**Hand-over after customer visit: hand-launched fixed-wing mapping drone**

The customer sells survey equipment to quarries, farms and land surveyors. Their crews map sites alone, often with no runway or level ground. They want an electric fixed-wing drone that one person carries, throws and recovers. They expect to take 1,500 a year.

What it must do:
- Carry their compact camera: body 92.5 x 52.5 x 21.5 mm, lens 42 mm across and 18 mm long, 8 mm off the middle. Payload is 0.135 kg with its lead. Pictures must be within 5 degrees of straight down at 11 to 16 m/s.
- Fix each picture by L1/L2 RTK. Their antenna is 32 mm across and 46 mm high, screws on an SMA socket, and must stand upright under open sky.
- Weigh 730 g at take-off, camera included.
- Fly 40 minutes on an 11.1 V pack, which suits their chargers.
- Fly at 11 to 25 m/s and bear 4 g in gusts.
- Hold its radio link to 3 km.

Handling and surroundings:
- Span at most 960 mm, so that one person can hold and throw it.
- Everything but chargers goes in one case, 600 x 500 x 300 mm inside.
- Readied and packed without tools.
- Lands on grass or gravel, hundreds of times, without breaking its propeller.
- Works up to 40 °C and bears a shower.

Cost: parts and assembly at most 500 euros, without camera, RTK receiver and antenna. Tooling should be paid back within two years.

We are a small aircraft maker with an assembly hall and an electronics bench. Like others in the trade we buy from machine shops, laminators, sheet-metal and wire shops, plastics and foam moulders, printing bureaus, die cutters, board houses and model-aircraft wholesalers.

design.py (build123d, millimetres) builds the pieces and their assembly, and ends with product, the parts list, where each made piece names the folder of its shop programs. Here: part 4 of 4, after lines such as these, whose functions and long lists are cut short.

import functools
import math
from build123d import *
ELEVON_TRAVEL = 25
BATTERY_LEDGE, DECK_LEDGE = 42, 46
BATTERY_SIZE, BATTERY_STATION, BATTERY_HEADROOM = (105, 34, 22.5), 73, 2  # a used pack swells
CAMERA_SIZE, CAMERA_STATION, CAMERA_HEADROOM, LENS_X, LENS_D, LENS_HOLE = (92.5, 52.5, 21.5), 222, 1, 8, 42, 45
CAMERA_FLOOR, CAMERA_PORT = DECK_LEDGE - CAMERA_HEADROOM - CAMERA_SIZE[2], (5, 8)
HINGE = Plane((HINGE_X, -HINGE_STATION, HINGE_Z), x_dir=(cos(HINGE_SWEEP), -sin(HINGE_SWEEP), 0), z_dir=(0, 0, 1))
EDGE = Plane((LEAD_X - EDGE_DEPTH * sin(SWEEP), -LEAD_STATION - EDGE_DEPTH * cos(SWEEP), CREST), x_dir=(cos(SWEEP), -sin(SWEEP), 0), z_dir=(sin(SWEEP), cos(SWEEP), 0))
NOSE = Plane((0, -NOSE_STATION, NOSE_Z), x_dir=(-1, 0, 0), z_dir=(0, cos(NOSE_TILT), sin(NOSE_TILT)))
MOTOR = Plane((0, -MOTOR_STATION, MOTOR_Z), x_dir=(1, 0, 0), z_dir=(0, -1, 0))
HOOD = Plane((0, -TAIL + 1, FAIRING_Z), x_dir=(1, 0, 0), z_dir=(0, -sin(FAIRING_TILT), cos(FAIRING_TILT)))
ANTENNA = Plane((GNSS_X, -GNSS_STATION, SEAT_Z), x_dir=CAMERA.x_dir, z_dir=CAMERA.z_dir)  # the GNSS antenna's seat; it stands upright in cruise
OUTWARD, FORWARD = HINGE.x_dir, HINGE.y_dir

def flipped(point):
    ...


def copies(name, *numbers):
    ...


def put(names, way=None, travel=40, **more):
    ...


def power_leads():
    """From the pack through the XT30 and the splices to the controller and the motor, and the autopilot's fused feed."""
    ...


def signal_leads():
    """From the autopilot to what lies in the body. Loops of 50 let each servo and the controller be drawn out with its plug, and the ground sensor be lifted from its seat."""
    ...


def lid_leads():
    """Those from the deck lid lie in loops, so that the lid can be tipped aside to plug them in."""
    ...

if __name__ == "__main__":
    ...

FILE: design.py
    for side, n, out, ahead in SIDES:
        spars = [f"Front strut-{n}", f"Rear strut-{n}", *copies("Wing clip", n, n + 2)]
        joins += [*[[name, f"{side} wing-1", "glue"] for name in (*spars, f"{side} spar cover-1", f"{side} edge cover-1", f"Hinge film-{n}", f"Groove tape-{n}")],
                  *[[name, f"{side} elevon-1", "glue"] for name in (f"Hinge film-{n}", f"Groove tape-{n}", f"Elevon stiffener-{n}", f"{side} coupler-1")],
                  [f"Elevon stiffener-{n}", f"{side} coupler-1", "glue"]]
        order.append({"group": f"{side} servo", "steps": [put(f"Servo cradle-{n}"), put([f"Servo case-{n}", f"Servo output-{n}"], out, 30), put(copies("Servo screw", 2 * n - 1, 2 * n), out, 12),
                                                         put(f"Servo horn-{n}", out, 10), put(f"Coupler screw-{n}", out, 20)]})
    order += [
        {"group": "autopilot", "steps": [put("Autopilot board-1"), put(["Radio modem-1", *HEADERS], UP, 10)]},
        put(["Board tray-1", "Service socket-1", "Feed fuse-1", *SPLICES], UP),
        put("@autopilot", UP), put(copies("Board screw", 1, 2, 3, 4), UP),
        # One body jig, with the struts, clips and coupler of a master wing on either side, holds all four tubes, the catches and both horns while tubes, ties and cradles
        # are bonded, and carries the finished frame into the foam. The wings' jig is set from the same masters
        {"group": "frame", "steps": [put("Frame tie-1"), put(["Centre frame-1", "Rear joiner-1"], DOWN, 15), put(["Frame tie-2", *CUP_MAGNETS], UP, 15),
                                     *[step for side, n, out, _ in SIDES for step in (put(copies("Receiving tube", n, n + 2), out, 45), put(f"@{side} servo", out, 25))]]},
        put("@frame", UP, 30),
        {"group": "motor", "steps": [put("Motor mount-1"), put(MOTOR_FIXED + MOTOR_TURNING, AFT, 15), put(copies("Motor screw, thread lock", 1, 2, 3, 4), AHEAD),
                                     put("Propeller adapter-1", AFT, 15), put("Adapter screw, thread lock-1", UP, 12), put("Adapter screw, thread lock-2", DOWN, 12)]},
        put("@motor", UP, 20), put([*copies("Bullet pair", 4, 5), *copies("Inline plug pair", 1, 2, 3)], UP, 30),
        {"group": "upper half", "steps": [put("Upper body-1"), put(BODY_MAGNETS, UP, 35)]}, put("@upper half", UP, 50),
        put(["Motor controller-1", "Ground sensor-1"], UP, 65), put(copies("Bullet pair", 1, 2, 3), UP, 30),  # through the fairing's well and the camera bay, as in service
        put("Nose cover-1", NOSE.z_dir, 50), put("Right shoulder cover-1", EDGE.z_dir), put("Left shoulder cover-1", flipped(EDGE.z_dir)),
        {"group": "deck plate", "steps": [put("Deck plate-1"), put("Antenna socket-1", -ANTENNA.z_dir, 20), put("Socket nut-1", ANTENNA.z_dir, 12)]},
        {"group": "probe", "steps": [put("Pitot probe-1"), put(["Status lamp-1", *NIPPLES], DOWN, 12)]},
        {"group": "deck", "steps": [put("Deck lid-1"), put("Data antenna-1", UP, 35), put("@probe", UP, 25), put("@deck plate", UP, 20),
                                    put(["Deck frame-1", "Airspeed sensor-1", *STRIKES["Deck lid-1"]], DOWN, 15), put(HOSES, DOWN, 15),
                                    put("GNSS receiver-1", DOWN, 15), put(copies("Board screw", 5, 6, 7, 8), DOWN, 12)]},
        put(PLUGS, UP, 50), put("@deck", UP, 50), put(copies("Board screw", 9, 10), UP, 25),
        {"group": "fairing", "steps": [put("Motor fairing-1"), put(FAIRING_MAGNET, -HOOD.z_dir, 6)]}, put("@fairing", HOOD.z_dir, 25),
        put("Propeller-1", AFT, 10), put("Inner band-1", in_place="tied"), put("Outer band-1", in_place="tied"),  # the bands are stretched on, without a knot
        {"group": "camera", "steps": [put("Camera-1"), put("Camera plug-1", (-1, 0, 0), 10)]}, put("@camera", UP, 70),
    ]
    for side, n, out, ahead in SIDES:
        # a jig with the body's tubes, catches and horn holds struts, clips and coupler while they are bonded and the hinge is taped, so that the foam's shrinkage doesn't place them
        order += [{"group": f"{side} elevon", "steps": [put(f"{side} elevon-1"), put(f"Elevon stiffener-{n}", DOWN, 12), put(f"{side} coupler-1", -out, 50), put(f"Hinge film-{n}", UP, 8)]},
                  {"group": f"{side} wing", "steps": [put(f"{side} wing-1"), put([f"Front strut-{n}", f"Rear strut-{n}", *copies("Wing clip", n, n + 2)], DOWN, 25),
                                                     put(f"{side} spar cover-1", DOWN, 25), put(f"{side} edge cover-1", EDGE.z_dir if n == 1 else flipped(EDGE.z_dir), 20),
                                                     put(f"@{side} elevon", UP, 20), put(f"Groove tape-{n}", DOWN, 15)]},
                  put(f"@{side} wing", out, 70)]
    order += [
        put("GNSS antenna-1", ANTENNA.z_dir, 15),
        {"group": "battery", "steps": [put("Battery-1"), put("Battery ribbon-1", (1, 0, 0), 65)]},
        {"group": "plugs", "steps": [put("Power plug-1"), put("Battery plug-1", (-1, 0, 0), 8)]}, put("@plugs", UP, 45), put("Balance plug-1", UP, 45), put("@battery", UP, 55),
        *[step for name in ("Battery hatch", "Camera hatch") for step in ({"group": name.lower(), "steps": [put(f"{name}-1"), put(STRIKES[f"{name}-1"], DOWN, 5)]}, put(f"@{name.lower()}", UP, 30))],
    ]

    product = {
        "name": "senseFly eBee RTK fixed-wing mapping drone",
        "yearly": 1500,
        "pieces": pieces,
        "bodies": {"airframe": ["Lower body-1"],
                   **{f"{side.lower()} elevon": [f"{side} elevon-1", f"Elevon stiffener-{n}", f"{side} coupler-1", f"Servo horn-{n}", f"Coupler screw-{n}", f"Servo output-{n}"]
                      for side, n, _, _ in SIDES},
                   "propeller": [*MOTOR_TURNING, "Propeller adapter-1", *copies("Adapter screw, thread lock", 1, 2), "Propeller-1", "Inner band-1", "Outer band-1"],
                   **{name.lower(): [f"{name}-1", *STRIKES[f"{name}-1"]] for name in ("Battery hatch", "Camera hatch")}},
        "joins": joins,
        "joints": [  # a positive angle lowers either elevon
            {"name": "right elevon", "type": "hinge", "on": "airframe", "moves": "right elevon", "at": list(HINGE.origin), "axis": list(OUTWARD),
             "range": [-ELEVON_TRAVEL, ELEVON_TRAVEL], "flexes": "Hinge film-1"},
            {"name": "left elevon", "type": "hinge", "on": "airframe", "moves": "left elevon", "at": list(flipped(HINGE.origin)), "axis": list(-flipped(OUTWARD)),
             "range": [-ELEVON_TRAVEL, ELEVON_TRAVEL], "flexes": "Hinge film-2"},
            {"name": "propeller", "type": "hinge", "on": "airframe", "moves": "propeller", "at": list(MOTOR.origin), "axis": list(AHEAD)},
            # the hatches have no guide: they stick on their magnets, and are prised up at the notch and taken away
            *[{"name": name, "type": "slide", "on": "airframe", "moves": name, "at": [0, -station, ledge], "axis": list(UP), "range": [0, 30], "loose": True}
              for name, station, ledge in (("battery hatch", BATTERY_STATION, BATTERY_LEDGE), ("camera hatch", CAMERA_STATION, DECK_LEDGE))]],
        "slings": [[f"Groove tape-{n}", "airframe", f"{side.lower()} elevon"] for side, n, _, _ in SIDES],
        "drives": [*[{"joint": f"{side.lower()} elevon", "by": [f"Servo case-{n}", f"Servo output-{n}"], "rated": 0.06, "peak": 0.18, "speed": 600} for side, n, _, _ in SIDES],
                   {"joint": "propeller", "by": ["Motor stator-1", "Motor rotor-1"], "rated": 0.07, "peak": 0.1, "speed": 69000}],
        "tools": [{"on": "Lower body-1", "at": [0, -CAMERA_STATION, CAMERA_FLOOR], "payload_kg": 0.135}],
        "balances": True,  # it flies
        # Rails
        #   11.1 V: battery, 43 A at most, through the XT30 (30 A peak) and two 18 AWG wires to the motor controller, 14.5 A at full power. Two splices, glued in the bulkhead,
        #           take the pull of the plug and tap the pair; the tap's 3 A fuse lies at the splice and guards the 26 AWG feed to the autopilot's J1 (fuse 2 A, reverse
        #           diode, surge diode). Pulling the XT30 is the only switch and stops all drives; there is no stop button, brake or fan.
        #   5 V, 3 A: step-down converter U1, for both servos (0.8 A each at stall) and the GNSS receiver (0.14 A).
        #   3.3 V, 0.8 A: regulator U2, for controller U3, inertial unit U4, barometer U5, log memory U6 (16 MB), modem U7, the airspeed sensor and the ground sensor.
        # Drives
        #   Motor: sensorless 20 A controller on five bullets, three 18 AWG phase wires in the notch of the mount; throttle pulses from J4 along the right channel to an inline
        #          plug. Both throttle cores have 1 kilohm in series, so that the signal ground takes 0.1 mA of the motor's return, and each core 13 mA at most if the minus bullet parts.
        #   Servos: each has its own driver and potentiometer; 5 V, ground and pulses from J2 (left) and J3 (right) along the channels to an inline plug behind it.
        #           No lead crosses a wing joint.
        # Sensors
        #   GNSS receiver: J5 (5 V, serial, time pulse, event), coax to the SMA socket. Ground sensor: J6 (3.3 V, SPI).
        #   Camera: J7, where Q1 to Q3 ground the terminal's power, focus and shutter contacts as a remote release does, and the exposure pulse comes back.
        #   Airspeed sensor: J10 (3.3 V, I2C), two hoses to the probe. Status lamp: J8. Service socket: J9 (USB). Modem: on the board, coax to the whip.
        "cables": power_leads() + signal_leads() + lid_leads(),
        "order": order,
        "show": [{"move": {"right elevon": -25, "left elevon": -25}, "seconds": 0.8},
                 {"move": {"right elevon": 25, "left elevon": 25, "propeller": 720}, "seconds": 1.3, "steady": True},
                 {"move": {"right elevon": -25, "left elevon": 25, "propeller": 1800}, "seconds": 1.3, "steady": True},
                 {"move": {"right elevon": 25, "left elevon": -25, "propeller": 3240}, "seconds": 1.3, "steady": True},
                 {"move": {"right elevon": 0, "left elevon": 0, "propeller": 4680}, "seconds": 1.3, "steady": True}],
        # watts is the mean over a flight; the climb draws 160 W
        "spec": {"grams": 730, "size": [960, None, None], "volts": 11.1, "watts": 36, "run_hours": 0.66, "use": "outdoor"},
    }
